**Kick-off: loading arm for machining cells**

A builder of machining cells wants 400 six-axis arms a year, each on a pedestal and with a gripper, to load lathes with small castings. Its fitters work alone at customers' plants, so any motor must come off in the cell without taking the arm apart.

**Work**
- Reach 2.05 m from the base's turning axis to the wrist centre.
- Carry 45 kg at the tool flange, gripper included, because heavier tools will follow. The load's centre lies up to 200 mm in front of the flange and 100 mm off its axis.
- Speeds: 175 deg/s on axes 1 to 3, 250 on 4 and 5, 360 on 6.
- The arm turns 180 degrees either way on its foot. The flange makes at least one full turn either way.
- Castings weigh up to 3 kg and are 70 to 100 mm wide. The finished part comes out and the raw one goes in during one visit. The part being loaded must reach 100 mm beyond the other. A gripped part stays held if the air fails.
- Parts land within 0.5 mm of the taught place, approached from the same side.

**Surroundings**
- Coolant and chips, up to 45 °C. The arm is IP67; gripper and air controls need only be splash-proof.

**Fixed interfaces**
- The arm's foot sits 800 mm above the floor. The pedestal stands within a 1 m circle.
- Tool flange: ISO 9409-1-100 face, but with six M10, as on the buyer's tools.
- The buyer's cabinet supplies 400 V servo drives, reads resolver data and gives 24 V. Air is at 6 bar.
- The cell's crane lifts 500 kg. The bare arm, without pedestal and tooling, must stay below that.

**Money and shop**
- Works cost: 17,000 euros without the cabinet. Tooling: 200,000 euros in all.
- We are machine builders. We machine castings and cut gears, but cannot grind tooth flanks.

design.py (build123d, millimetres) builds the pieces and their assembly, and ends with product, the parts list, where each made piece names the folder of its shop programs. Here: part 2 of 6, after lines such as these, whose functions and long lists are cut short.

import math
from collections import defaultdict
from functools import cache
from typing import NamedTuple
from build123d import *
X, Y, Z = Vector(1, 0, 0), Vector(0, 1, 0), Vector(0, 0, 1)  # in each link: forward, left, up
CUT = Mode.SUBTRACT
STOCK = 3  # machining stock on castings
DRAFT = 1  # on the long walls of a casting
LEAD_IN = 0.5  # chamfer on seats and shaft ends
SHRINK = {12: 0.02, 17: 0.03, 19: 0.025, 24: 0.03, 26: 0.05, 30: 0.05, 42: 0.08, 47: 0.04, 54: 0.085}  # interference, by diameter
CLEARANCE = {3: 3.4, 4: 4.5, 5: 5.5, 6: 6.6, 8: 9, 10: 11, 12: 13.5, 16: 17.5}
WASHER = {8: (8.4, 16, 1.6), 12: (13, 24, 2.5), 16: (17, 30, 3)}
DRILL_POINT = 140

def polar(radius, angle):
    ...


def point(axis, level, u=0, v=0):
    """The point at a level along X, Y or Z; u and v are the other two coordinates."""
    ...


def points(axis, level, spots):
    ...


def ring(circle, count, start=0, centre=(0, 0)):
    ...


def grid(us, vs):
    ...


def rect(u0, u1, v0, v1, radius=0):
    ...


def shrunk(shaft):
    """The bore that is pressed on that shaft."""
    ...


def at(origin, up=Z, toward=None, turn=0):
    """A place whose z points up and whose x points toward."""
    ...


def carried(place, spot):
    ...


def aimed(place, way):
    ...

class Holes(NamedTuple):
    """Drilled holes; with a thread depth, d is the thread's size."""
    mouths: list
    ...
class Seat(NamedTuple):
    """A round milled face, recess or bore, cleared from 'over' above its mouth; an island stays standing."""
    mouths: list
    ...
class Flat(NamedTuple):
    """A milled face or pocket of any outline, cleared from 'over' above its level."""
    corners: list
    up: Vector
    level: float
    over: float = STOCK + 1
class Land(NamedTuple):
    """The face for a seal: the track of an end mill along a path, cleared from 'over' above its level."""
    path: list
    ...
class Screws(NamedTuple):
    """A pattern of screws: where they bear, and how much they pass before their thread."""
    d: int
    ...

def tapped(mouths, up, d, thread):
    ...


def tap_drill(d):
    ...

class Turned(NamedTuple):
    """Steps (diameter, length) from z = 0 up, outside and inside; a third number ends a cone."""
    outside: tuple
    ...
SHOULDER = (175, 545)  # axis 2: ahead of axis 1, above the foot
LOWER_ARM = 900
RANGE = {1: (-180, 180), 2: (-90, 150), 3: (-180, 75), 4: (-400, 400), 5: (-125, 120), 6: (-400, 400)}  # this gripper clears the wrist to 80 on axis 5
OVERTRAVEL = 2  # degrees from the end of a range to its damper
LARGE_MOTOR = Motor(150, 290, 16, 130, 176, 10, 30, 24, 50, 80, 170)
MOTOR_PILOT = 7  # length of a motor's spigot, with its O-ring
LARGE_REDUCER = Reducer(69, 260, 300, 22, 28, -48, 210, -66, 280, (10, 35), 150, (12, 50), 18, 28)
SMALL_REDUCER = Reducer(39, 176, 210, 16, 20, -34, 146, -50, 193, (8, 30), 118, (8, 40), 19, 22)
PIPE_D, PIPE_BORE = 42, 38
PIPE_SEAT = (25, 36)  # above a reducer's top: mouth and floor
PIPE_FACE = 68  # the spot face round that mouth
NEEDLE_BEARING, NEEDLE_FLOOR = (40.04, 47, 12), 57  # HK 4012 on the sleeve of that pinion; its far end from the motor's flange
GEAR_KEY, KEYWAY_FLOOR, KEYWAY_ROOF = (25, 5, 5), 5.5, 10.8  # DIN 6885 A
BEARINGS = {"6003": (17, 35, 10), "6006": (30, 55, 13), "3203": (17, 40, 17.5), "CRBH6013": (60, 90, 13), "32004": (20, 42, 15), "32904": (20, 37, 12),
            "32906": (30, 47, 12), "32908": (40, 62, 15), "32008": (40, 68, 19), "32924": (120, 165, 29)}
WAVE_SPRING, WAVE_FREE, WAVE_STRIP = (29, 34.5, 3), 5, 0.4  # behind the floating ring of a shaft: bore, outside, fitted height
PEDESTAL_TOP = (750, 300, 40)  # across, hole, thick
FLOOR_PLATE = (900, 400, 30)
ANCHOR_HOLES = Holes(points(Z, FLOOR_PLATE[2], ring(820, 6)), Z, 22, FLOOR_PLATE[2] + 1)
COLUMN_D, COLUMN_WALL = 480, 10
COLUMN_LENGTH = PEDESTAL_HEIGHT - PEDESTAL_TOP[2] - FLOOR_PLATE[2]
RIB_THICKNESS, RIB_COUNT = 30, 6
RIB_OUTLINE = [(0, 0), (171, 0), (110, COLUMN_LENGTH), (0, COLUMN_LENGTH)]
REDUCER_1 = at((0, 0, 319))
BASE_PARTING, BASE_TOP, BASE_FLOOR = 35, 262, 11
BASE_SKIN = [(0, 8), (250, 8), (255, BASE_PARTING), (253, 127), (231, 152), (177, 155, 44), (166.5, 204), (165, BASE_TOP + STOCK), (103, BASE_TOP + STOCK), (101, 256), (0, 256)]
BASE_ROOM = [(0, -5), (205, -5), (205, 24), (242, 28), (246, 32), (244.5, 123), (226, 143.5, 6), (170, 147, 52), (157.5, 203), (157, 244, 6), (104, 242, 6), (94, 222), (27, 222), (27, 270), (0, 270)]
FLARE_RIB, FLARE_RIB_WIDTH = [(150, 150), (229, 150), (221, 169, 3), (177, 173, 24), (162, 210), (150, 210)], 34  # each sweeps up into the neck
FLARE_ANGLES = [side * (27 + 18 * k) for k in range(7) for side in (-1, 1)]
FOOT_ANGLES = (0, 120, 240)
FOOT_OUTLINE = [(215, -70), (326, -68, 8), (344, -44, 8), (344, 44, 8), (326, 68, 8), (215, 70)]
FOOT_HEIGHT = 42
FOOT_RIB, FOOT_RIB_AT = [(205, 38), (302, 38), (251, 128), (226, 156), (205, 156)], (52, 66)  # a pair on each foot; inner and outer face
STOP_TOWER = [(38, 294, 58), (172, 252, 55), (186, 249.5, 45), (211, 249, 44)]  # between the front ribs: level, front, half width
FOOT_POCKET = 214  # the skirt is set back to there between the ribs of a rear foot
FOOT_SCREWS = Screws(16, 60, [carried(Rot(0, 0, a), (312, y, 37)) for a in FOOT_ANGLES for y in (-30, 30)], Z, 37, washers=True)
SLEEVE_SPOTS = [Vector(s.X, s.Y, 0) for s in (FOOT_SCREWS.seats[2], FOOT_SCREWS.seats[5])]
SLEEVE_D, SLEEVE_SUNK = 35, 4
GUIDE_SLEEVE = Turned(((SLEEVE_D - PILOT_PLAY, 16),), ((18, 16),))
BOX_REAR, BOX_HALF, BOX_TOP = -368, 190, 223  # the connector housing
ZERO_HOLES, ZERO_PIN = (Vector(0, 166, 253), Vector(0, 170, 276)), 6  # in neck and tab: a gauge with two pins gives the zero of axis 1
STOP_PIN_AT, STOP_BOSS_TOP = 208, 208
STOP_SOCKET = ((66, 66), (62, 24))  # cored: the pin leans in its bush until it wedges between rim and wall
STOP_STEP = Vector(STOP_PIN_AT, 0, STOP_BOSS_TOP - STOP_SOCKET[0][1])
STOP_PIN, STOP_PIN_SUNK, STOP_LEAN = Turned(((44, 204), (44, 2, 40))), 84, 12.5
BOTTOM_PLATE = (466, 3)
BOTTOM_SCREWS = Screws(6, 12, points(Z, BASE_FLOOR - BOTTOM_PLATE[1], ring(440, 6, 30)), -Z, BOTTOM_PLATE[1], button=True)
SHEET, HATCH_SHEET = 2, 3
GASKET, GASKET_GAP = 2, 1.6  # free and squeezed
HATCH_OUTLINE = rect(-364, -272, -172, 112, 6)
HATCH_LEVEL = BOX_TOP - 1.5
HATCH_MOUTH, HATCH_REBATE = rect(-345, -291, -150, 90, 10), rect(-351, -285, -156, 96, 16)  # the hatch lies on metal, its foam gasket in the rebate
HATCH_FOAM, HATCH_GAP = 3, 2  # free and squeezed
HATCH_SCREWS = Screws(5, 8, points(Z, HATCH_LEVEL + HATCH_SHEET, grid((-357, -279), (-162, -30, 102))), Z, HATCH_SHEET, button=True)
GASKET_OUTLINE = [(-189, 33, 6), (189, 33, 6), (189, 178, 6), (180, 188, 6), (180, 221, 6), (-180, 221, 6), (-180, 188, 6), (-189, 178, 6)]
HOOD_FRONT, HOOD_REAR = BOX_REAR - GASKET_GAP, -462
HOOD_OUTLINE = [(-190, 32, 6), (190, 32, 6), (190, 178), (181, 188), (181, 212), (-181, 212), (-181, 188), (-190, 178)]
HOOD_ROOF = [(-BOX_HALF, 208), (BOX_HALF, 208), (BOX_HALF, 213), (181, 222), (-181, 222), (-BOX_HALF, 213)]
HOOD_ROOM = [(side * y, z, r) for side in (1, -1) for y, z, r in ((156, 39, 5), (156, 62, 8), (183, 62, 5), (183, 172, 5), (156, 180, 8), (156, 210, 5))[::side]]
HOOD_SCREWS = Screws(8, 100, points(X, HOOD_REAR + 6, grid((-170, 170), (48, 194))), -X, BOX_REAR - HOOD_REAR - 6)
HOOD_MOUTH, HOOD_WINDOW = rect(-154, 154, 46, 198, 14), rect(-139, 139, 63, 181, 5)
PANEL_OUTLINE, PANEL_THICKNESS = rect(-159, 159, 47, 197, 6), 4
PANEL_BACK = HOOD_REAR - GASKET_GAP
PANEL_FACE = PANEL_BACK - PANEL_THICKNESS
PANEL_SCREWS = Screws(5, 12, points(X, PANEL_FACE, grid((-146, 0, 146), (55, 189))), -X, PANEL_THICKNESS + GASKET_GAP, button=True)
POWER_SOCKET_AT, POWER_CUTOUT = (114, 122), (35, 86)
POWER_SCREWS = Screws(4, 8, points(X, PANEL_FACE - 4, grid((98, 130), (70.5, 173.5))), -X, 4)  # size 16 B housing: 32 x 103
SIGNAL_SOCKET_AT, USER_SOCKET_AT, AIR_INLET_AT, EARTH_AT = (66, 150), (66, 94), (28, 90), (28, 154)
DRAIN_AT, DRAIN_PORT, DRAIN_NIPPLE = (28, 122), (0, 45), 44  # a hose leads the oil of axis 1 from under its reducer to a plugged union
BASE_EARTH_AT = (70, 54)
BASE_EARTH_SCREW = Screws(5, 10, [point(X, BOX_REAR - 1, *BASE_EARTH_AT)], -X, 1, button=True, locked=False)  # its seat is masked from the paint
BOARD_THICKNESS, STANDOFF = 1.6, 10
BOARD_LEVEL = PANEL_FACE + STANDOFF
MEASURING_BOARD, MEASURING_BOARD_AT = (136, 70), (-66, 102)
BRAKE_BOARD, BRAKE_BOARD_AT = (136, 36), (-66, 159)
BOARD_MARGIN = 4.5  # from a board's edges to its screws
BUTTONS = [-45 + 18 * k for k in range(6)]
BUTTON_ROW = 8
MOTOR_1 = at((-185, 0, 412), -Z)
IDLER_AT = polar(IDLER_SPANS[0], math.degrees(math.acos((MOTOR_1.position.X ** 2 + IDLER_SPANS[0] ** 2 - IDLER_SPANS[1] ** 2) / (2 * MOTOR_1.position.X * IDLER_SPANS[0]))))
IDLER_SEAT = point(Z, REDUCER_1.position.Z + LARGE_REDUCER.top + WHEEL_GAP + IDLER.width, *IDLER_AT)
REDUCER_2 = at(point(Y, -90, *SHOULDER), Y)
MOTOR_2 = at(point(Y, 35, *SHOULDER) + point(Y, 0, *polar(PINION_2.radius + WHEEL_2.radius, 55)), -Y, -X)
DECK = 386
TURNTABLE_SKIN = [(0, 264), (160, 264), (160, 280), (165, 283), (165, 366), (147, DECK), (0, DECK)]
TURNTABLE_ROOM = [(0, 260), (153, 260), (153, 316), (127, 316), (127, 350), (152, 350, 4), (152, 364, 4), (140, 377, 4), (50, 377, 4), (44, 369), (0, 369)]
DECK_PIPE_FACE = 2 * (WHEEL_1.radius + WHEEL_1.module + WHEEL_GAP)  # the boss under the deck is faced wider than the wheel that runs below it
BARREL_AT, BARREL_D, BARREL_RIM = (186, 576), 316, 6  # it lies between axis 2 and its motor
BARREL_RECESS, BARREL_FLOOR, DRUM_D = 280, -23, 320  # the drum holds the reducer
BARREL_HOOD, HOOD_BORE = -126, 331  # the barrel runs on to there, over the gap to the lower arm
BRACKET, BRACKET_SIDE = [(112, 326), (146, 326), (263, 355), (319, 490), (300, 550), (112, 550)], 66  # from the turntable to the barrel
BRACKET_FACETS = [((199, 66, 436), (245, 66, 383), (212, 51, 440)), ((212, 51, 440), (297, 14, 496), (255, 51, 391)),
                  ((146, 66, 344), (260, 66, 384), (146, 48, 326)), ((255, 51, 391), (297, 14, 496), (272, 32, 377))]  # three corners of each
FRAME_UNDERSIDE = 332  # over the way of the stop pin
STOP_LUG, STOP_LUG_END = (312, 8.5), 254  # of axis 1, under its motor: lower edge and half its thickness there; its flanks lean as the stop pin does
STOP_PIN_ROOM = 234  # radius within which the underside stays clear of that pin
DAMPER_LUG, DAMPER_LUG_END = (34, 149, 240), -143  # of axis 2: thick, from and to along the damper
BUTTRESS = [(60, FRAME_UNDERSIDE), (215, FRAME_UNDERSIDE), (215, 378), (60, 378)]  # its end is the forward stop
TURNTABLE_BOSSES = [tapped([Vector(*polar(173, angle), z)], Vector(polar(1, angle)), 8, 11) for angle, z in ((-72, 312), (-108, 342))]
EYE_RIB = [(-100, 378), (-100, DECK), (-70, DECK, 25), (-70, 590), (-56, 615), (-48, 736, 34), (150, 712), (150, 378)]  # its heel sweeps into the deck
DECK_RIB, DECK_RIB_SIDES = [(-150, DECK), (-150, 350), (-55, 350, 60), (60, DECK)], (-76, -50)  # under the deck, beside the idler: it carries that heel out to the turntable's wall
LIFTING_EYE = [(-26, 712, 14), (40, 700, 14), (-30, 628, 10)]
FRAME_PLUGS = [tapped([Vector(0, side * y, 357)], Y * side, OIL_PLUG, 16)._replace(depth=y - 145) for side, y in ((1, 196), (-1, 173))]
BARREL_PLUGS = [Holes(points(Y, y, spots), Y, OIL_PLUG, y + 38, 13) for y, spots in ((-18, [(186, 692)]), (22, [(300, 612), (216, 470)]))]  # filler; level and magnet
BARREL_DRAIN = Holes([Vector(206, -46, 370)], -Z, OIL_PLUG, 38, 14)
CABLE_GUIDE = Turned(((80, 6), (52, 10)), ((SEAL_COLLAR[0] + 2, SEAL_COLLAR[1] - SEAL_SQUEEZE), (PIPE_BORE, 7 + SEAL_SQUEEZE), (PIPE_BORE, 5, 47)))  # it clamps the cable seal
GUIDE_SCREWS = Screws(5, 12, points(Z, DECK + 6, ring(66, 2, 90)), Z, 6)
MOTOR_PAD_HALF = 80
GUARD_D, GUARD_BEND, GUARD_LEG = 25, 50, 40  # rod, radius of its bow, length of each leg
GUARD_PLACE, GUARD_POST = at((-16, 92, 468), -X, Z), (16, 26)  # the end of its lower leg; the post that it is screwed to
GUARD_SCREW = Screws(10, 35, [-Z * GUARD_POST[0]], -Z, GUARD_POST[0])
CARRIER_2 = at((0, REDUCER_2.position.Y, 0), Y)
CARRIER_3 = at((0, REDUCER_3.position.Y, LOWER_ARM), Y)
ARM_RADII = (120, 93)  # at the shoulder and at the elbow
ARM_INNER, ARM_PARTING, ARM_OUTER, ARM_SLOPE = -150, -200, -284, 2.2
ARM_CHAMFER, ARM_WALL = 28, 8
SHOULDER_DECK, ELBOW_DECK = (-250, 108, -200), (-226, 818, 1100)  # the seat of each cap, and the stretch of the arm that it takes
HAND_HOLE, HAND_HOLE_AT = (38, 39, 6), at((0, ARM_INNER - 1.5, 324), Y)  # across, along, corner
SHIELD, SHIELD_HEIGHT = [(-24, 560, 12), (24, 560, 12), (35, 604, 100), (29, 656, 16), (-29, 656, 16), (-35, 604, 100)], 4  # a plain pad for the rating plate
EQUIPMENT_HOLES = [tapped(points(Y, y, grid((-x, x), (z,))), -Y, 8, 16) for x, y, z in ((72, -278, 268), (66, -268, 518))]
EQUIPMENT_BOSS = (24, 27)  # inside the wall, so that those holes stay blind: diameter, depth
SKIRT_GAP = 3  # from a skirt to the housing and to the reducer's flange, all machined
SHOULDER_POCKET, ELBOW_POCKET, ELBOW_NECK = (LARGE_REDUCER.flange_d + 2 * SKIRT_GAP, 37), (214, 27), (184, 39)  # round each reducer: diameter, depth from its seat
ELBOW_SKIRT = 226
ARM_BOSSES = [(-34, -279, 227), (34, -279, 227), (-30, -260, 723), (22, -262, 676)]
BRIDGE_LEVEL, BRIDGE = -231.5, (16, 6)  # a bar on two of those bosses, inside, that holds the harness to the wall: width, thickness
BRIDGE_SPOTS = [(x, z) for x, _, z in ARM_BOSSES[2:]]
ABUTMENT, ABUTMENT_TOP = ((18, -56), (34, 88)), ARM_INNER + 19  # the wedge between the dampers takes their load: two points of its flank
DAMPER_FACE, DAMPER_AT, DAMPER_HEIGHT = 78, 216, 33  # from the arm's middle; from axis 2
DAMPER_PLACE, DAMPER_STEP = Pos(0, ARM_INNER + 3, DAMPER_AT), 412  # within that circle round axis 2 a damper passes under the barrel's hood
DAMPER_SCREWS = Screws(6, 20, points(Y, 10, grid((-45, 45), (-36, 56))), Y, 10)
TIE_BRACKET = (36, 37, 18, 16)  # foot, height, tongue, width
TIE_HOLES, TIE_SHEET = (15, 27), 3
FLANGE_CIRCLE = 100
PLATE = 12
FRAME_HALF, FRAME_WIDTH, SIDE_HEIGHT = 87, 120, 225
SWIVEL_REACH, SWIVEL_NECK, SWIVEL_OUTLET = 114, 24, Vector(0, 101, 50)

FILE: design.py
STAY_WIDTH, STAY_THICKNESS = 28, 4
STAY_SCREWS = Screws(5, 12, points(Y, -SWIVEL_REACH - STAY_THICKNESS, grid((-8, 8), (22,))), -Y, STAY_THICKNESS, button=True)
FRAME_BOTTOM = -PLATE - SIDE_HEIGHT
TOOL_SCREWS = Screws(10, 25, points(Z, -PLATE, ring(FLANGE_CIRCLE, 6, 30)), -Z, PLATE)
EDGE_SPOTS = grid((-FRAME_HALF + PLATE / 2, FRAME_HALF - PLATE / 2), (-44, 44))
TOP_SCREWS = Screws(6, 25, points(Z, 0, EDGE_SPOTS), Z, PLATE)
LOWER_SCREWS = Screws(6, 25, points(Z, FRAME_BOTTOM - PLATE, EDGE_SPOTS), -Z, PLATE)
SLIDE_TOP, SLIDE_LENGTH, SLIDE_HALF, SLIDE_STROKE = -15, 260, 31, 120
TABLE_BACK, TABLE_FACE = 122, 136
SLIDE_SCREWS = Screws(6, 20, points(X, FRAME_HALF - PLATE, grid((-25, 25), (-90, -160))), -X, PLATE)
STOP_PLATE_SCREWS = Screws(6, 20, points(Z, SLIDE_TOP + PLATE, grid((102,), (-20, 20))), Z, PLATE)
ABSORBER_AT, ABSORBER_D = 134, 20
CARRIAGE_TOP, CARRIAGE_BOTTOM, CARRIAGE_HALF = -162, -290, 57
CARRIAGE_SCREWS = Screws(6, 16, points(X, TABLE_FACE + 6, grid((-18, 18), (-188, -250))), X, 6)
GUSSET = 10
GUSSET_OUTLINE = [(TABLE_FACE, -172), (106, -172, 3), (106, -258, 10), (50, -258, 3), (50, CARRIAGE_BOTTOM), (TABLE_FACE, CARRIAGE_BOTTOM)]
GUSSET_SCREWS = Screws(5, 16, points(X, TABLE_FACE + 6, grid((-50, 50), (-186, -240))), X, 6)
GRIPPER_AT, GRIPPER = Vector(98, 0, CARRIAGE_BOTTOM - GUSSET), (80, 80, 52)
MOUNT_SCREWS = Screws(5, 20, points(Z, GRIPPER_AT.Z, grid((64, 120), (-50, 50))), -Z, GUSSET)
GRIPPER_SCREWS = Screws(6, 12, points(Z, 3.5, grid((-28, 28), (-19, 19))), Z, 3.5)
CHECK_VALVE, CHECK_VALVE_AT = (44, 20, 14), (-6, -14)  # over a gripper's ports: it keeps the part gripped when the air fails
CHECK_VALVE_SCREWS = Screws(4, 20, points(Z, CHECK_VALVE[2], grid((-17, 17), (0,))), Z, CHECK_VALVE[2])
CHECK_VALVE_PLACES = {side: at(point(Y, side * GRIPPER[1] / 2, *CHECK_VALVE_AT), Y * side) for side in (-1, 1)}
GROOVE, GROOVE_SUNK, SLIDE_GROOVES, GRIPPER_GROOVES = 4, 1, (108, 116), (-34, -43)  # C-slots for the switches
SWITCH = (22, 2.8, 6)  # length, width, height over the groove's centre
SWITCH_OUTLETS = {"Slide switch": (Vector(SWITCH[0] / 2, 0, 4), X), "Gripper switch": (Vector(7, 0, SWITCH[2]), Z)}  # the lead leaves along the groove, or square to it
SWITCH_SCREW, SWITCH_THREAD = Turned(((1.5, 0.25, 2), (2, 3.75))), Holes([Vector(-7, 0, 2.5)], Z, 2, 5, 4.5)  # its tip bears on the groove's floor
PISTON_AT = SLIDE_TOP - 71
FRAME_CLIPS, CARRIAGE_CLIPS = ({side: at((x - PLATE / 2, side * half, z), Y * side, -Z * side) for side in (-1, 1)}
                               for x, half, z in ((FRAME_HALF, FRAME_WIDTH / 2, -170), (TABLE_FACE + PLATE, CARRIAGE_HALF, -214)))  # a gripper's lead rolls in a U between them
JAW_FACE, JAW_TRAVEL = 74, (-23, 2)
JAW_RODS = [(28, -30), (-6.4, -30)]
JAW_CARRIER, JAW_BOTTOM = (14, 85, 62), -54
CARRIER_SCREWS = Screws(6, 16, points(X, JAW_FACE + 7.5, grid((-28, 28), (-12,))), X, 7.5)
FINGER = (27, 214, 36)
FINGER_AT = Vector(JAW_FACE + JAW_CARRIER[0] / 2, 0, JAW_BOTTOM)
FINGER_SCREWS = Screws(6, 40, points(Z, -28, grid((0,), (-30, 30))), -Z, 28)
PAD, PAD_AT = (14, 62, 26), 74  # thick, long, high; from the finger's middle
PAD_PLACES = [at((-FINGER[0] / 2, side * PAD_AT, -FINGER[2] / 2), X, Y * side) for side in (-1, 1)]
PAD_SCREWS = Screws(5, 16, points(Z, 8, grid((0, -24), (0,))), Z, 8)


# ---------------------------------------------------------------- features

def across(axis, level):
    """The sketch plane square to X, Y or Z at that level."""
    return Plane.YZ.offset(level) if abs(axis.X) > 0.5 else Plane.XZ.offset(-level) if abs(axis.Y) > 0.5 else Plane.XY.offset(level)


def outline(corners, inset=0):
    """A sketch through corners (u, v) or (u, v, radius)."""
    with BuildSketch() as sketch:
        Polygon(*[c[:2] for c in corners], align=None)
        for c in corners:
            if len(c) > 2 and c[2]:
                fillet(sketch.vertices().sort_by_distance((*c[:2], 0))[0], c[2])
        if inset:
            offset(amount=-inset, kind=Kind.INTERSECTION)
    return sketch.sketch


def discs(d, *centres):
    with BuildSketch() as sketch:
        with Locations(*(centres or [(0, 0)])):
            Circle(d / 2)
    return sketch.sketch


def oval(length, width, centre=(0, 0), angle=0):
    with BuildSketch() as sketch:
        with Locations(centre):
            SlotOverall(length, width, rotation=angle)
    return sketch.sketch


def track(path, width):
    """A strip with round ends along a row of corners."""
    with BuildSketch() as sketch:
        with BuildLine():
            Polyline(*path)
            offset(amount=width / 2)
        make_face()
    return sketch.sketch


def lugs(d, spots, middle=(0, 0)):
    """Round ends on the spots, drawn out away from the middle."""
    angles = [math.degrees(math.atan2(v - middle[1], u - middle[0])) for u, v in spots]
    return Sketch() + [oval(4 * d, d, tuple(Vector(spot) + polar(1.5 * d, angle)), angle) for spot, angle in zip(spots, angles)]


def hexagon(flats):
    return outline(ring(flats / math.cos(math.pi / 6), 6))


def prism(axis, sketch, start, end, mode=Mode.ADD, taper=0, bevel=(0, 0), place=Location()):
    """Extrudes a sketch or a list of corners along an axis; bevel chamfers its first and its last face."""
    sketch = outline(sketch) if isinstance(sketch, list) else sketch
    way = point(axis, end - start).normalized()
    solids = extrude(across(axis, start) * sketch, abs(end - start), dir=way, taper=taper, mode=Mode.PRIVATE).solids()
    for size, index in zip(bevel, (0, -1)):
        if size:
            solids = [s.chamfer(size, None, s.faces().sort_by(Axis((0, 0, 0), way))[index].edges()) for s in solids]
    add([place * s for s in solids], mode=mode)


def drafted(axis, sketch, start, parting, end, mode=Mode.ADD, place=Location(), draft=1.5):
    """A prism with draft both ways from a parting."""
    for level in (start, end):
        prism(axis, sketch, parting, level, mode, taper=draft, place=place)


def blend(axis, *sections, mode=Mode.ADD, place=Location()):
    """A ruled loft through sections (level, sketch or corners)."""
    wires = [(across(axis, level) * (outline(s) if isinstance(s, list) else s)).face().outer_wire() for level, s in sections]
    add(place * Solid.make_loft(wires, ruled=True), mode=mode)


def facet(corners, inside, wall=0):
    """Cuts off all that lies beyond the plane through three corners; with a wall, that much more."""
    a, b, c = map(Vector, corners)
    inward = (b - a).cross(c - a).normalized()
    inward *= math.copysign(1, inward.dot(Vector(inside) - a))
    add(Solid.make_cylinder(800, 800, Plane(a + inward * wall, z_dir=-inward)), mode=CUT)


def revolved(corners):
    return Solid.revolve((Plane.XZ * outline(corners)).face(), 360, Axis.Z)


def spun(corners, *places, mode=Mode.ADD):
    """Revolves corners (radius, z) about the z of each place."""
    add([place * revolved(corners) for place in places or [Location()]], mode=mode)


def stations(steps, start=0):
    """The corners (radius, z) along a row of turned steps."""
    corners = []
    for d, length, *cone in steps:
        corners += [c for c in ((d / 2, start), ((cone or [d])[0] / 2, start + length)) if c not in corners]
        start += length
    return corners


def profile(sizes, start=0):
    """The half section of a turned piece, with a lead-in on each square outside edge."""
    bore = sum(step[1] for step in sizes.inside)
    inside = (*sizes.inside, (0, sizes.length - bore)) if bore < sizes.length else sizes.inside
    corners = [Vector(c) for c in stations(sizes.outside, start) + stations(inside, start)[::-1]]
    section = []
    for before, corner, after in zip(corners[-1:] + corners, corners, corners[1:] + corners[:1]):
        come, go = corner - before, after - corner
        square = corner.X > 0 and come.normalized().cross(go.normalized()).Z > 0.99 and min(come.length, go.length) > 2 * LEAD_IN
        section += [corner - come.normalized() * LEAD_IN, corner + go.normalized() * LEAD_IN] if square else [corner]
    return [(c.X, c.Y) for k, c in enumerate(section) if c.X or section[k - 1].X or section[(k + 1) % len(section)].X]


def turn(sizes, start=0):
    spun(profile(sizes, start))


def machine(*cuts):
    """Takes holes, seats, flats and lands out of the piece."""
    drills = []
    for cut in cuts:
        if isinstance(cut, (Flat, Land)):
            prism(cut.up, cut.corners if isinstance(cut, Flat) else track(cut.path, cut.d), cut.level, cut.level + cut.over * sum(cut.up), CUT)
            continue
        r = cut.d / 2
        if isinstance(cut, Seat):
            inner, top = cut.island / 2, cut.over or 0.01
            wall = [(r, -LEAD_IN), (r + LEAD_IN + top, top)] if cut.fit and not inner else [(r, top)]
            island = [(inner - LEAD_IN - top, top), (inner, -LEAD_IN)] if cut.fit and inner else [(inner, top)]
            section = [(inner, -cut.depth), (r, -cut.depth), *wall, *island]
        else:
            core = tap_drill(cut.d) / 2 if cut.thread else r
            tip = core / math.tan(math.radians(DRILL_POINT / 2))
            thread = [(core, -cut.thread), (r, -cut.thread)] if cut.thread else []
            section = [(0, -cut.depth - tip), (core, -cut.depth), *thread, (r, 0.01), (0, 0.01)]
        tools = [at(mouth, cut.up) * revolved(section) for mouth in cut.mouths]
        if isinstance(cut, Seat):
            add(tools, mode=CUT)
        else:
            drills += tools
    if drills:
        add(drills, mode=CUT)


def flank_angle(module, teeth, radius, backlash):
    """Half the angle of an involute tooth at that radius, in degrees."""
    pitch, pressure = module * teeth / 2, math.radians(20)
    roll = math.acos(min(1, pitch * math.cos(pressure) / radius))
    return math.degrees((math.pi * module / 2 - backlash) / (2 * pitch) + math.tan(pressure) - pressure - math.tan(roll) + roll)


def tooth_outline(gear):
    root, tip = gear.radius - 1.25 * gear.module, gear.radius + 1.05 * gear.module
    foot = max(root, gear.radius * math.cos(math.radians(20)))
    radii = [foot, (foot + tip) / 2, tip]
    half = [flank_angle(gear.module, gear.teeth, r, gear.backlash) for r in radii]
    step, edges = 360 / gear.teeth, []
    for k in range(gear.teeth):
        rise, fall = ([polar(r, k * step + side * a) for r, a in zip(radii, half)] for side in (-1, 1))
        floor = [polar(root, k * step + half[0]), polar(root, (k + 1) * step - half[0])]
        gap = [fall[0], *floor, polar(foot, (k + 1) * step - half[0])] if foot > root else floor
        edges += [Edge.make_three_point_arc(*rise), Edge.make_line(rise[2], fall[2]), Edge.make_three_point_arc(*fall[::-1])]
        edges += [Edge.make_line(a, b) for a, b in zip(gap, gap[1:])]
    return Wire(edges)


def spur_gear(gear):
    """Turns the blank and cuts its teeth."""
    turn(gear.blank, gear.start)
    extrude(Face(Wire.make_circle(gear.radius + 2 * gear.module), [tooth_outline(gear)]), gear.width, dir=Z, mode=CUT)


def keyway(middle):
    """The seat of a wrist gear's key in its shaft."""
    length, width, _ = GEAR_KEY
    return Flat(rect(-width / 2, width / 2, middle - length / 2, middle + length / 2, 2.4), X, KEYWAY_FLOOR)


def bent_strip(corners, thickness, width):
    """A strip bent square at each inner corner (x, z) of its outer face, turning left; inside radius = thickness."""
    spots = [Vector(c) for c in corners]
    normals = [Z.cross((b - a).normalized()) * thickness for a, b in zip(spots, spots[1:])]
    inner = [s + a + b for s, a, b in zip(spots, [Vector(), *normals], [*normals, Vector()])]
    bend = [0, *[1] * (len(spots) - 2), 0]
    section = [(s.X, s.Y, 2 * thickness * k) for s, k in zip(spots, bend)] + [(s.X, s.Y, thickness * k) for s, k in zip(inner, bend)][::-1]
    prism(Y, section, -width / 2, width / 2)


def reducer_seat(reducer, place, face, over=STOCK + 0.5, pipe_face=PIPE_FACE):
    """What a housing needs for a reducer's case and its cable pipe."""
    up, mouth, floor = aimed(place, -Z), *(carried(place, Z * (reducer.top + z)) for z in PIPE_SEAT)
    return [Seat([place.position], up, face, over=over), Seat([place.position], up, reducer.body, reducer.top + 3, fit=True),
            Seat([mouth], up, pipe_face, over=STOCK + 1), Seat([mouth], up, PIPE_D, PIPE_SEAT[1] - PIPE_SEAT[0], fit=True),
            Seat([floor], up, PIPE_BORE, 8), reducer.case_screws.moved(place).tapped()]


def carrier_seat(reducer, place, depth):
    """What a link needs for a reducer's carrier."""
    up, screws = aimed(place, Z), reducer.carrier_screws.moved(place)
    return [Seat([carried(place, Z * (reducer.face + depth))], up, reducer.carrier, depth, fit=True),
            Seat([carried(place, Z * (reducer.face - reducer.wall))], -up, reducer.carrier_circle + WASHER[screws.d][1] + 2, over=STOCK + 1), screws.clear_from_behind()]


def bearing_seat(mouths, up, name, floating=False):
    """A blind seat, relieved under the inner ring; a floating ring has a wave spring behind it."""
    bore, outside, width = BEARINGS[name]
    depth = width + WAVE_SPRING[2] * floating
    return [Seat(mouths, up, outside + 10, over=STOCK + 1), Seat(mouths, up, outside, depth, fit=True), Seat([m - up * depth for m in mouths], up, outside - 6, 1)]


def datum(mouths, up, over=STOCK):
    """Two faced and reamed holes: the inclinometer that sets an axis to its zero hangs on pins in them."""
    return [Seat(mouths, up, 12, over=over), Holes(mouths, up, ZERO_PIN, 7, reamed=True)]


def motor_seat(motor, place, depth=MOTOR_PILOT + 0.5):
    return [Seat([place.position], aimed(place, -Z), motor.pilot, depth, fit=True), motor.screws.moved(place).tapped()]


# ---------------------------------------------------------------- pedestal

PEDESTAL_CUTS = [Seat(SLEEVE_SPOTS, Z, SLEEVE_D, SLEEVE_SUNK, fit=True), FOOT_SCREWS.tapped(PEDESTAL_TOP[2] + 4)]


def make_pedestal_top():
    with BuildPart() as top:
        prism(Z, discs(PEDESTAL_TOP[0]), -PEDESTAL_TOP[2], 0)
        prism(Z, discs(PEDESTAL_TOP[1]), -PEDESTAL_TOP[2], 0, CUT)
        machine(*PEDESTAL_CUTS)
    return top.part


def make_floor_plate():
    with BuildPart() as plate:
        with BuildSketch():
            Circle(FLOOR_PLATE[0] / 2)
            Circle(FLOOR_PLATE[1] / 2, mode=CUT)
        extrude(amount=FLOOR_PLATE[2])
        machine(ANCHOR_HOLES)
    return plate.part


def make_column():
    with BuildPart() as column:
        with BuildSketch():
            Circle(COLUMN_D / 2)
            Circle(COLUMN_D / 2 - COLUMN_WALL, mode=CUT)
        extrude(amount=COLUMN_LENGTH)
    return column.part


def make_pedestal_rib():
    with BuildPart() as rib:
        prism(Z, RIB_OUTLINE, 0, RIB_THICKNESS)
    return rib.part


def make_guide_sleeve():
    with BuildPart() as sleeve:
        turn(GUIDE_SLEEVE)
    return sleeve.part


# ---------------------------------------------------------------- base

def foot_pocket(angle, wall=0):
    """Cuts the pocket between the ribs of a rear foot; with a wall, out of the room inside."""
    half = FOOT_RIB_AT[0] + 0.5 + wall
    prism(Z, rect(FOOT_POCKET - wall, 330, -half, half, 8 + wall), FOOT_HEIGHT - 2.5 * wall, 180, CUT, taper=-DRAFT, place=Rot(0, 0, angle))


@cache
def base_skin():
    with BuildPart() as skin:
        # connector housing, sloped toward the neck and chamfered along its top
        drafted(Z, rect(BOX_REAR - 10, -130, -BOX_HALF - 3, BOX_HALF + 3), 8, BASE_PARTING, BOX_TOP)
        prism(X, rect(-250, 250, 0, 250), BOX_REAR - 20, BOX_REAR - STOCK, CUT)
        prism(Y, [(-262, 226), (-206, 124), (-120, 104), (-120, 226)], -250, 250, CUT)
        for side in (-1, 1):
            prism(X, [(side * 176, 225), (side * 196, 205), (side * 196, 225)], BOX_REAR - STOCK, -200, CUT)
        blend(Z, (130, rect(-290, -110, -118, 118, 30)), (204, rect(-288, -112, -108, 108, 28)), (216, rect(-280, -120, -96, 96, 20)))
        spun(BASE_SKIN)
        with BuildPart(mode=Mode.PRIVATE) as gusset:
            prism(Z, rect(190, 320, *FOOT_RIB_AT), 36, 180, taper=DRAFT)
            prism(Y, FOOT_RIB, 0, 80, Mode.INTERSECT)
        for angle in FOOT_ANGLES:
            drafted(Z, FOOT_OUTLINE, -STOCK, BASE_PARTING, FOOT_HEIGHT, place=Rot(0, 0, angle))
            add([Rot(0, 0, angle) * Pos(0, y, 0) * gusset.part for y in (0, -sum(FOOT_RIB_AT))])
        blend(Z, *[(z, rect(150, front, -half, half, 6)) for z, front, half in STOP_TOWER])
        prism(Z, rect(-360, -274, 124, 150, 5), BOX_TOP - 1, BOX_TOP + 5, taper=15)
        with BuildPart(mode=Mode.PRIVATE) as rib:
            prism(Z, rect(120, 260, -FLARE_RIB_WIDTH / 2, FLARE_RIB_WIDTH / 2), 148, 212, taper=3)
            prism(Y, FLARE_RIB, -FLARE_RIB_WIDTH, FLARE_RIB_WIDTH, Mode.INTERSECT)
        add([Rot(0, 0, angle) * rib.part for angle in FLARE_ANGLES])
        for angle in FOOT_ANGLES[1:]:
            foot_pocket(angle)
    return skin.part


@cache
def base_room():
    with BuildPart() as room:
        prism(Y, [(-352, 17, 5), (-352, 210, 5), (-263, 210, 5), (-212, 116), (-160, 100), (-160, 29), (-250, 29), (-255, 17)], -179, 179, bevel=(4, 4))
        prism(X, discs(30, *[(s.Y, s.Z) for s in HOOD_SCREWS.seats]), -360, -340, CUT)
        prism(X, HOOD_MOUTH, BOX_REAR - 5, -345)
        prism(X, oval(36, 22, (BASE_EARTH_AT[0], BASE_EARTH_AT[1] - 7), 90), BOX_REAR - 5, -350, CUT)
        prism(X, rect(-96, 96, 40, 204, 16), -280, -120)
        prism(Z, HATCH_MOUTH, 200, BOX_TOP + 5)
        spun(BASE_ROOM)
        prism(Y, [(230, 34), (284, 34, 4), (260, 108, 4), (230, 108)], -46, 46, bevel=(3, 3))  # in the tower
        for angle in FOOT_ANGLES[1:]:
            foot_pocket(angle, 8)
        prism(Z, discs(84, (STOP_PIN_AT, 0)), 109, STOP_BOSS_TOP, CUT)
    return room.part


def stop_socket():
    (upper, height), (lower, depth) = STOP_SOCKET
    with BuildPart() as socket:
        spun([(0, -depth), (lower / 2, -depth, 3), (lower / 2, 0), (upper / 2, 0), (upper / 2, height + STOCK), (0, height + STOCK)], Pos(STOP_STEP))
    return socket.part


OIL_PORT = Holes([point(Z, LARGE_REDUCER.face, *DRAIN_PORT)], -Z, 10, 42, 11)
BASE_CUTS = [
    FOOT_SCREWS.clear()._replace(mouths=[Vector(s.X, s.Y, FOOT_HEIGHT) for s in FOOT_SCREWS.seats], depth=FOOT_HEIGHT + STOCK + 1),
    Seat(points(Z, 0, [polar(275, a) for a in FOOT_ANGLES]), -Z, 200, over=STOCK + 1),
    Seat([Z * BASE_FLOOR], -Z, BOTTOM_PLATE[0] + 4, over=BASE_FLOOR + 1),
    Seat(SLEEVE_SPOTS, -Z, SLEEVE_D, GUIDE_SLEEVE.length - SLEEVE_SUNK + 0.5, fit=True),
    Seat([Z * BASE_TOP], Z, 364, over=STOCK + 1),
    *carrier_seat(LARGE_REDUCER, REDUCER_1, 9), Holes([carried(REDUCER_1, OIL_PORT.mouths[0])], Z, 18, LARGE_REDUCER.wall + 1),
    FOOT_SCREWS.sunk(10, 33),
    Flat(rect(167, 256, -54, 54, 9), Z, STOP_BOSS_TOP),
    Flat(rect(-380, -268, -176, 116, 9), Z, HATCH_LEVEL), Flat(HATCH_REBATE, Z, HATCH_LEVEL - HATCH_GAP),
    Flat(rect(-205, 205, -4, 235, 11), -X, BOX_REAR),  # for the hood's gasket
    BOTTOM_SCREWS.tapped(), HATCH_SCREWS.tapped(), HOOD_SCREWS.tapped(), BASE_EARTH_SCREW.tapped(), Holes([ZERO_HOLES[0]], Y, ZERO_PIN, 10, reamed=True)]


def make_base():
    with BuildPart() as base:
        add(base_skin())
        add([base_room(), stop_socket()], mode=CUT)
        machine(*BASE_CUTS)
    return base.part


def make_bottom_plate():
    with BuildPart() as plate:
        prism(Z, discs(BOTTOM_PLATE[0]), BASE_FLOOR - BOTTOM_PLATE[1], BASE_FLOOR)
        machine(BOTTOM_SCREWS.clear())
    return plate.part


def make_battery_hatch():
    with BuildPart() as hatch:
        prism(Z, HATCH_OUTLINE, HATCH_LEVEL, HATCH_LEVEL + HATCH_SHEET)
        machine(HATCH_SCREWS.clear())
    return hatch.part


class Gasket(NamedTuple):
    """A flat gasket, drawn at its free thickness from a level along an axis."""
    axis: Vector
    level: float
    corners: list
    window: list
    screws: Screws

    @property
    def spots(self):
        return [tuple(across(self.axis, 0).to_local_coords(s))[:2] for s in self.screws.seats]


HOOD_GASKET = Gasket(X, BOX_REAR - GASKET, GASKET_OUTLINE, HOOD_MOUTH, HOOD_SCREWS)
PANEL_GASKET = Gasket(X, PANEL_BACK, PANEL_OUTLINE, HOOD_WINDOW, PANEL_SCREWS)


def flat_gasket(gasket):
    with BuildPart() as piece:
        with BuildSketch(across(gasket.axis, gasket.level)):
            add(outline(gasket.corners))
            add(outline(gasket.window), mode=CUT)
            add(discs(CLEARANCE[gasket.screws.d], *gasket.spots), mode=CUT)
        extrude(amount=GASKET)
    return piece.part


def make_hood_gasket():
    return flat_gasket(HOOD_GASKET)


def make_panel_gasket():
    return flat_gasket(PANEL_GASKET)


def make_hatch_gasket():
    with BuildPart() as gasket:
        prism(Z, HATCH_REBATE, 0, HATCH_FOAM)
        prism(Z, HATCH_MOUTH, 0, HATCH_FOAM, CUT)
    return gasket.part


@cache
def hood_skin():
    with BuildPart() as skin:
        prism(Z, discs(1260, (118, 0)), 208, 222, bevel=(0, 9))  # the roof bows out over the sockets
        prism(X, HOOD_ROOF, HOOD_FRONT + 2, -514, Mode.INTERSECT, taper=DRAFT)
        prism(X, HOOD_OUTLINE, HOOD_FRONT + 2, HOOD_REAR - 2, taper=DRAFT)
    return skin.part


@cache
def hood_room():
    with BuildPart() as room:
        prism(X, HOOD_ROOM, HOOD_FRONT + 6, HOOD_REAR + 13, taper=DRAFT)
        prism(X, HOOD_WINDOW, HOOD_REAR - 6, HOOD_REAR + 15)
    return room.part


HOOD_CUTS = [Flat(rect(-200, 200, 22, 232, 11), X, HOOD_FRONT), Flat(rect(-164, 164, 42, 202, 11), -X, HOOD_REAR),
             HOOD_SCREWS.sunk(9), HOOD_SCREWS.clear_from_behind(), PANEL_SCREWS.tapped()]


def make_base_hood():
    with BuildPart() as hood:
        add(hood_skin())
        add(hood_room(), mode=CUT)
        machine(*HOOD_CUTS)
    return hood.part


def board_holes(size, centre=(0, 0)):
    (u, v), (along, over) = centre, (s / 2 - BOARD_MARGIN for s in size)
    return grid((u - along, u, u + along), (v - over, v + over))


STANDOFF_SPOTS = board_holes(MEASURING_BOARD, MEASURING_BOARD_AT) + board_holes(BRAKE_BOARD, BRAKE_BOARD_AT)
BOARD_SCREWS = Screws(3, 8, points(X, BOARD_LEVEL + BOARD_THICKNESS, STANDOFF_SPOTS), X, BOARD_THICKNESS)
EARTH_SCREW = Screws(5, 10, [point(X, PANEL_BACK + 1, *EARTH_AT)], X, 1, button=True, locked=False)  # on unpainted metal, with a lock nut
PANEL_CUTS = [PANEL_SCREWS.clear(), POWER_SCREWS.tapped(6), EARTH_SCREW.tapped(6), Holes(points(X, PANEL_FACE, STANDOFF_SPOTS), -X, 4.2, 5)]


def panel_blank():
    with BuildPart() as panel:
        with BuildSketch(across(X, PANEL_FACE)):
            add(outline(PANEL_OUTLINE))
            with Locations(POWER_SOCKET_AT):
                RectangleRounded(*POWER_CUTOUT, 2, mode=CUT)
            with Locations(SIGNAL_SOCKET_AT, USER_SOCKET_AT):
                Circle(10.2, mode=CUT)
            with Locations(AIR_INLET_AT, DRAIN_AT):
                Circle(7.2, mode=CUT)
            with Locations(*[(BRAKE_BOARD_AT[0] + u, BRAKE_BOARD_AT[1] + BUTTON_ROW) for u in BUTTONS]):
                Circle(5.5, mode=CUT)
        extrude(amount=PANEL_THICKNESS)
    return panel.part


def make_connector_plate():
    with BuildPart() as panel:
        add(panel_blank())
        machine(*PANEL_CUTS)
    return panel.part


def make_button_membrane():
    with BuildPart() as membrane:
        prism(Z, rect(-56, 56, -11, 11, 4), 0, 1)
    return membrane.part


def bare_board(size):
    with BuildPart() as board:
        with BuildSketch():
            Rectangle(*size)
            with Locations(*board_holes(size)):
                Circle(1.6, mode=CUT)
        extrude(amount=BOARD_THICKNESS)
    return board.part


def make_measuring_board():
    return bare_board(MEASURING_BOARD)


def make_brake_release_board():
    return bare_board(BRAKE_BOARD)


def make_stop_pin():
    with BuildPart() as pin:
        turn(STOP_PIN)
    return pin.part


def make_tie_bracket():
    foot, height, tongue, width = TIE_BRACKET
    with BuildPart() as bracket:
        bent_strip([(tongue, height), (0, height), (0, 0), (foot, 0)], TIE_SHEET, width)
        prism(Z, discs(CLEARANCE[5], *grid(TIE_HOLES, (0,))), 0, TIE_SHEET, CUT)
    return bracket.part


# ---------------------------------------------------------------- frame

MOTOR_1_X = MOTOR_1.position.X
MOTOR_2_AT = (MOTOR_2.position.X, MOTOR_2.position.Z)


def around_motor_2(half, radius):
    return rect(MOTOR_2_AT[0] - half, MOTOR_2_AT[0] + half, MOTOR_2_AT[1] - half, MOTOR_2_AT[1] + half, radius)


def stop_lug():
    """The lug for the stop pin; the skirt holds its inner end, and a cross rib outside the pin's way its outer end."""
    edge, half = STOP_LUG
    root = half + (FRAME_UNDERSIDE - edge) * math.tan(math.radians(STOP_LEAN))
    flank = [(half, edge, 2), (root, FRAME_UNDERSIDE, 6), (root + 10, FRAME_UNDERSIDE, 0), (root + 10, FRAME_UNDERSIDE + 2, 0)]
    prism(X, [(side * y, z, r) for side in (1, -1) for y, z, r in flank[::side]], 2 - STOP_LUG_END, -160)
    prism(X, [(-66, FRAME_UNDERSIDE + 1), (-22, edge, 10), (22, edge, 10), (66, FRAME_UNDERSIDE + 1)], 1 - STOP_LUG_END, -STOP_PIN_ROOM)


def damper_stops():
    """The two stops of axis 2: a lug behind the barrel, and the end of a buttress in front."""
    thick, near, far = DAMPER_LUG
    back, forward = (Pos(point(Y, 0, *SHOULDER)) * Rot(0, limit + side * OVERTRAVEL, 0) for side, limit in zip((-1, 1), RANGE[2]))
    with BuildPart() as stops:
        prism(Y, BUTTRESS, DAMPER_LUG_END, -80)
        prism(Y, rect(-DAMPER_FACE, DAMPER_FACE, 0, far + 60), DAMPER_LUG_END, -80, CUT, place=forward)
        prism(Y, rect(-DAMPER_FACE - thick, -DAMPER_FACE, near, far, 4), DAMPER_LUG_END, -45, place=back)
    return stops.part

def barrel():
    """The barrel on its faceted bracket; the recess round motor 2 runs out as a scoop."""
    with BuildPart() as body:
        prism(Y, BRACKET, -88, BRACKET_SIDE, bevel=(8, 0))
        prism(Y, rect(100, 200, 470, 560), BARREL_FLOOR, BRACKET_SIDE, CUT)
        for corners in BRACKET_FACETS:
            facet(corners, (150, 0, 400))
        spun(rect(182, STOP_PIN_ROOM + 4, 300, FRAME_UNDERSIDE), mode=CUT)
        prism(Y, discs(BARREL_D, BARREL_AT), BARREL_HOOD, BARREL_RIM, bevel=(0, 7))
        prism(Y, discs(HOOD_BORE, SHOULDER) + outline([(0, 692), (0, 370), (360, 370), (360, 564)]), REDUCER_2.position.Y - STOCK, BARREL_HOOD, CUT)
        prism(Y, discs(DRUM_D, SHOULDER) + outline(rect(60, 120, DECK - 4, 460)), REDUCER_2.position.Y - STOCK, BARREL_FLOOR)
        prism(Y, discs(BARREL_RECESS, BARREL_AT), BARREL_FLOOR, BRACKET_SIDE, CUT)
    return body.part


@cache
def frame_skin():
    (x, y, z), (thick, wide) = GUARD_PLACE.position, GUARD_POST
    with BuildPart() as skin:
        spun(TURNTABLE_SKIN)
        prism(Z, rect(MOTOR_1_X - 78, MOTOR_1_X + 78, -MOTOR_PAD_HALF, MOTOR_PAD_HALF, 12), FRAME_UNDERSIDE, MOTOR_1.position.Z + STOCK, bevel=(9, 0))
        stop_lug()
        prism(Z, discs(38, IDLER_AT), DECK - 4, 408, taper=3)  # boss for the idler pin
        add(barrel())
        prism(Y, around_motor_2(75, 12), BARREL_FLOOR, MOTOR_2.position.Y + STOCK)
        prism(Y, rect(40, 208, 491, 596, 10), BARREL_FLOOR, MOTOR_2.position.Y - 1, bevel=(0, 3))  # duct of the harness
        prism(Y, EYE_RIB, -62, -42, bevel=(3, 3))
        prism(Y, LIFTING_EYE, -64, -40, CUT)
        prism(Y, [(-66, 598), (-66, 584), (84, 674), (130, 716), (84, 702)], -50, -6)  # roof over the harness
        prism(Y, discs(28, (-30, 612)), -50, 8)
        prism(Y, [(134, 716), (138, 756, 5), (210, 756, 5), (218, 720)], -88, -14, bevel=(3, 3))  # calibration pad
        prism(Y, discs(28, (70, 706)), -45, -36)
        for plug in BARREL_PLUGS:
            prism(Y, discs(36, *[(m.X, m.Z) for m in plug.mouths]), BARREL_FLOOR, plug.mouths[0].Y + 2, taper=3)
        add(damper_stops())
        for boss in TURNTABLE_BOSSES:
            prism(Z, discs(30), -16, 0, taper=5, place=at(*boss.mouths, boss.up, Z))
        for plug in FRAME_PLUGS:
            prism(Y, discs(42, (0, plug.mouths[0].Z)), plug.up.Y * 150, plug.mouths[0].Y, taper=3)
        prism(Z, rect(-12, 12, 154, ZERO_HOLES[1].Y, 3), TURNTABLE_SKIN[0][1], 288)  # zero tab
        prism(X, [(y - 20, DECK - 4), (y + 20, DECK - 4), (y + wide / 2, z + wide / 2, 11), (y - wide / 2, z + wide / 2, 11)], x, x + thick)
        prism(Y, [(x - 76, DECK - 4), (108, DECK - 4), (100, DECK + 36, 8), (x + 4, DECK + 36), (x + 4, z - 16), (x - 70, z - 16, 8)], y - 6, y + 6)  # web of that post
    return skin.part


@cache
def frame_room():
    with BuildPart() as room:
        # dry way of the harness into axis 2, and the hollow of the motor's pad
        prism(Y, outline(around_motor_2(66, 8)) + outline(rect(10, 200, 499, 587, 6)), BARREL_FLOOR, 20)
        prism(Y, rect(10, 130, 499, 587, 6), BARREL_FLOOR, 26)
        prism(Y, discs(26, *ring(LARGE_MOTOR.circle, 4, 45, MOTOR_2_AT)) + discs(62, MOTOR_2_AT), -30, 30, CUT)
        # the bracket is open below
        with BuildPart():
            prism(Y, [(168, 310), (248, 310), (248, 360), (274, 418, 6), (124, 418, 6), (124, 392, 4), (150, 392), (168, 370)], BARREL_FLOOR, BRACKET_SIDE - 14)
            for corners in BRACKET_FACETS:
                facet(corners, (150, 0, 400), 11)
            prism(Y, [(166, 310), (246, 310), (246, 360), (272, 412, 3), (226, 388, 90), (166, 384, 6)], -76, BARREL_FLOOR)
            prism(Z, discs(28, tuple(BARREL_DRAIN.mouths[0])[:2]), BARREL_DRAIN.mouths[0].Z - 2, 400, CUT)
        # oil spaces
        spun([(0, -8), (127, -8), (127, 30), (147, 30, 4), (147, 58, 4), (36, 58, 4), (29, 50), (0, 50)], REDUCER_2)
        prism(Y, discs(BARREL_D - 28, BARREL_AT) - discs(200, SHOULDER), -59, -33, bevel=(3, 3))
        prism(Y, discs(36, MOTOR_2_AT), -40, 40)
        spun(TURNTABLE_ROOM)
        prism(Y, DECK_RIB, *DECK_RIB_SIDES, CUT)
        spun([(0, 344), (68, 344, 4), (68, 398), (62, 404), (62, 420), (0, 420)], Pos(MOTOR_1_X, 0, 0))
        prism(Z, discs(133, IDLER_AT), 344, 373)
        prism(Z, discs(28, IDLER_AT), IDLER_SEAT.Z - STOCK, 380, CUT)
    return room.part


FRAME_CUTS = [
    *reducer_seat(LARGE_REDUCER, REDUCER_1, 303, pipe_face=DECK_PIPE_FACE), *reducer_seat(LARGE_REDUCER, REDUCER_2, 328),
    Flat(rect(MOTOR_1_X - 86, MOTOR_1_X + 86, -88, 88, 11), Z, MOTOR_1.position.Z), *motor_seat(LARGE_MOTOR, MOTOR_1, 14),
    Seat([IDLER_SEAT], -Z, 36, over=STOCK + 1), Holes([IDLER_SEAT], -Z, 16, 27), Seat([IDLER_SEAT], -Z, shrunk(17), 26, fit=True),
    Seat(BARREL_DRAIN.mouths, -Z, 30, over=3), *datum(points(Y, -86, grid((150, 198), (745,))), -Y),
    Flat(around_motor_2(76, 9), Y, MOTOR_2.position.Y), *motor_seat(LARGE_MOTOR, MOTOR_2), *[Seat(plug.mouths, Y, 26, over=3) for plug in BARREL_PLUGS],
    Seat([MOTOR_2.position - Y * MOTOR_PILOT], Y, 42, 72), Seat([MOTOR_2.position - Y * (MOTOR_PILOT + 0.5)], Y, shrunk(NEEDLE_BEARING[1]), NEEDLE_FLOOR - MOTOR_PILOT - 0.5, fit=True)]
FRAME_HOLES = [*FRAME_PLUGS, *BARREL_PLUGS, BARREL_DRAIN, *TURNTABLE_BOSSES, GUARD_SCREW.moved(GUARD_PLACE).clear(), GUIDE_SCREWS.tapped(),
               tapped([Vector(-30, 8, 612), Vector(70, -36, 706)], Y, 10, 16), Holes([ZERO_HOLES[1]], Y, ZERO_PIN, 10, reamed=True)]


def make_frame():
    with BuildPart() as frame:
        add(frame_skin())
        add(frame_room(), mode=CUT)
        machine(*FRAME_CUTS, *FRAME_HOLES)
    return frame.part


def pipe_sizes(reducer):
    length = reducer.top + PIPE_SEAT[1] - reducer.face + 3
    return Turned(((PIPE_D + SHRINK[PIPE_D], length),), ((PIPE_BORE, length),))


def make_cable_pipe():
    with BuildPart() as pipe:
        turn(pipe_sizes(LARGE_REDUCER))
    return pipe.part


def make_elbow_cable_pipe():
    with BuildPart() as pipe:
        turn(pipe_sizes(SMALL_REDUCER))
    return pipe.part


GUIDE_CUTS = [GUIDE_SCREWS.moved(Pos(0, 0, -DECK)).clear()]


def make_cable_guide():
    with BuildPart() as guide:
        turn(CABLE_GUIDE)
        machine(*GUIDE_CUTS)
    return guide.part


def make_cable_guard():
    with BuildPart() as guard:
        with BuildLine(Plane.XZ):
            Line((0, 0), (0, GUARD_LEG))
            ThreePointArc((0, GUARD_LEG), (GUARD_BEND, GUARD_LEG + GUARD_BEND), (2 * GUARD_BEND, GUARD_LEG))
            Line((2 * GUARD_BEND, GUARD_LEG), (2 * GUARD_BEND, 0))
        with BuildSketch():
            Circle(GUARD_D / 2)
        sweep()
        machine(GUARD_SCREW.tapped())
    return guard.part


# ---------------------------------------------------------------- lower arm

def arm_outline(inset=0):
    """Two circles on the axes, and their tangents."""
    low, high = (r - inset for r in ARM_RADII)
    lean = math.degrees(math.asin((low - high) / LOWER_ARM))
    (a, b), (c, d) = polar(low, lean), polar(high, lean)
    with BuildSketch() as sketch:
        with BuildLine():
            ThreePointArc((-a, b), (0, -low), (a, b))
            Line((a, b), (c, LOWER_ARM + d))
            ThreePointArc((c, LOWER_ARM + d), (0, LOWER_ARM + high), (-c, LOWER_ARM + d))
            Line((-c, LOWER_ARM + d), (-a, b))
        make_face()
    return sketch.sketch


ARM_BACK = Pos(0, ARM_OUTER, 0) * Rot(-ARM_SLOPE, 0, 0)  # the outer face leans in toward the elbow


@cache
def arm_beam(wall=0):
    """The chamfered box section with its round ends; with a wall, the room inside it."""
    edge = ARM_CHAMFER + wall * 0.4
    with BuildPart() as beam:
        blend(Y, (ARM_INNER - wall, arm_outline(edge)), (ARM_INNER - edge + 4, arm_outline(wall + 0.7)), (ARM_PARTING, arm_outline(wall)), (ARM_OUTER - 10, arm_outline(wall + 2.4)))
        blend(Y, (wall, arm_outline(edge)), (wall + 150, arm_outline(edge - 150)), mode=Mode.INTERSECT, place=ARM_BACK)
    return beam.part


def cap_zones(down, along, mode):
    """All that lies outside the seats of the two caps."""
    for level, end, far in (SHOULDER_DECK, ELBOW_DECK):
        prism(Y, rect(-200, 200, far, end + math.copysign(along, end - far)), level + down, ARM_OUTER - 20, mode)


def hand_hole(grown=0):
    wide, along, corner = HAND_HOLE
    return outline(rect(-wide / 2, wide / 2, -along / 2, along / 2, corner), -grown)


@cache
def lower_arm_skin():
    with BuildPart() as skin:
        add(arm_beam())
        cap_zones(-STOCK, 4, CUT)
        prism(Y, oval(290, 50, (0, 400), 90), -1, 7, CUT, taper=20, place=ARM_BACK)
        spun([(0, STOCK - SKIRT_GAP), (160, STOCK - SKIRT_GAP), (161, -44), (128, -72), (112, -92), (0, -92)], CARRIER_2)
        spun([(0, STOCK - SKIRT_GAP), (ELBOW_SKIRT / 2 + STOCK, STOCK - SKIRT_GAP), (ELBOW_SKIRT / 2 + STOCK, -28), (108, -34), (108, -46), (101, -50), (101, -60), (88, -76), (0, -76)], CARRIER_3)
        for x, y, z in [*ARM_BOSSES, *[m for holes in EQUIPMENT_HOLES for m in holes.mouths]]:
            prism(Y, discs(30, (x, z)), y + 14, y, taper=8)
        prism(Y, [(-84, 130), (84, 130), (82, 286, 8), (0, 298, 200), (-82, 286, 8)], ARM_INNER - 2, DAMPER_PLACE.position.Y + STOCK, taper=5)
        prism(Y, [(-24, 180, 5), (24, 180, 5), (36, 290, 5), (-36, 290, 5)], ARM_INNER, ABUTMENT_TOP + STOCK, taper=2)
        blend(Y, (ARM_INNER - 1, outline(SHIELD, -1)), (ARM_INNER + SHIELD_HEIGHT, SHIELD))
        drafted(Y, rect(90, 120, 400, 462, 5), ARM_PARTING - 34, ARM_PARTING, ARM_PARTING + 26)  # calibration pad
    return skin.part


@cache
def lower_arm_room():
    with BuildPart() as room:
        add(arm_beam(ARM_WALL))
        cap_zones(10, 14, CUT)
        prism(Y, oval(310, 70, (0, 400), 90), 0, 7 + ARM_WALL, CUT, taper=20, place=ARM_BACK)
        for reducer, place in ((LARGE_REDUCER, CARRIER_2), (SMALL_REDUCER, CARRIER_3)):
            prism(Z, discs(reducer.carrier + 40), 0, reducer.face - reducer.wall - STOCK, CUT, place=place)
        prism(Y, [(-11, 190, 5), (11, 190, 5), (22, 280, 6), (-22, 280, 6)], ARM_INNER - 12, ABUTMENT_TOP - 10)
        prism(Y, discs(20, *[(s.X, s.Z) for s in DAMPER_SCREWS.seats]), 0, -20, CUT, place=DAMPER_PLACE)
        prism(Y, discs(18, *BRIDGE_SPOTS), BRIDGE_LEVEL - 24, BRIDGE_LEVEL, CUT, taper=3)
        for x, y, z in [mouth for holes in EQUIPMENT_HOLES for mouth in holes.mouths]:
            prism(Y, discs(EQUIPMENT_BOSS[0], (x, z)), y, y + EQUIPMENT_BOSS[1], CUT, taper=3)
        shoulder, elbow, neck = (d / 2 - STOCK for d, _ in (SHOULDER_POCKET, ELBOW_POCKET, ELBOW_NECK))
        spun([(0, 3), (shoulder, 3), (shoulder, -41), (132, -56), (102, -57), (101, -63), (27, -63), (27, -82), (38, -100), (0, -100)], CARRIER_2)
        spun([(0, 3), (elbow, 3), (elbow, STOCK - ELBOW_POCKET[1]), (neck, STOCK - ELBOW_POCKET[1]), (neck, -41), (70, -41), (69, -47), (27, -47), (27, -60), (42, -80), (0, -80)], CARRIER_3)
        prism(Y, discs(182), SHOULDER_DECK[0] - 8, SHOULDER_DECK[0] + 14)
        prism(Y, discs(142, (0, LOWER_ARM)), ELBOW_DECK[0] - 8, ELBOW_DECK[0] + 14)
        prism(Z, hand_hole(), 6, -12, place=HAND_HOLE_AT)
    return room.part
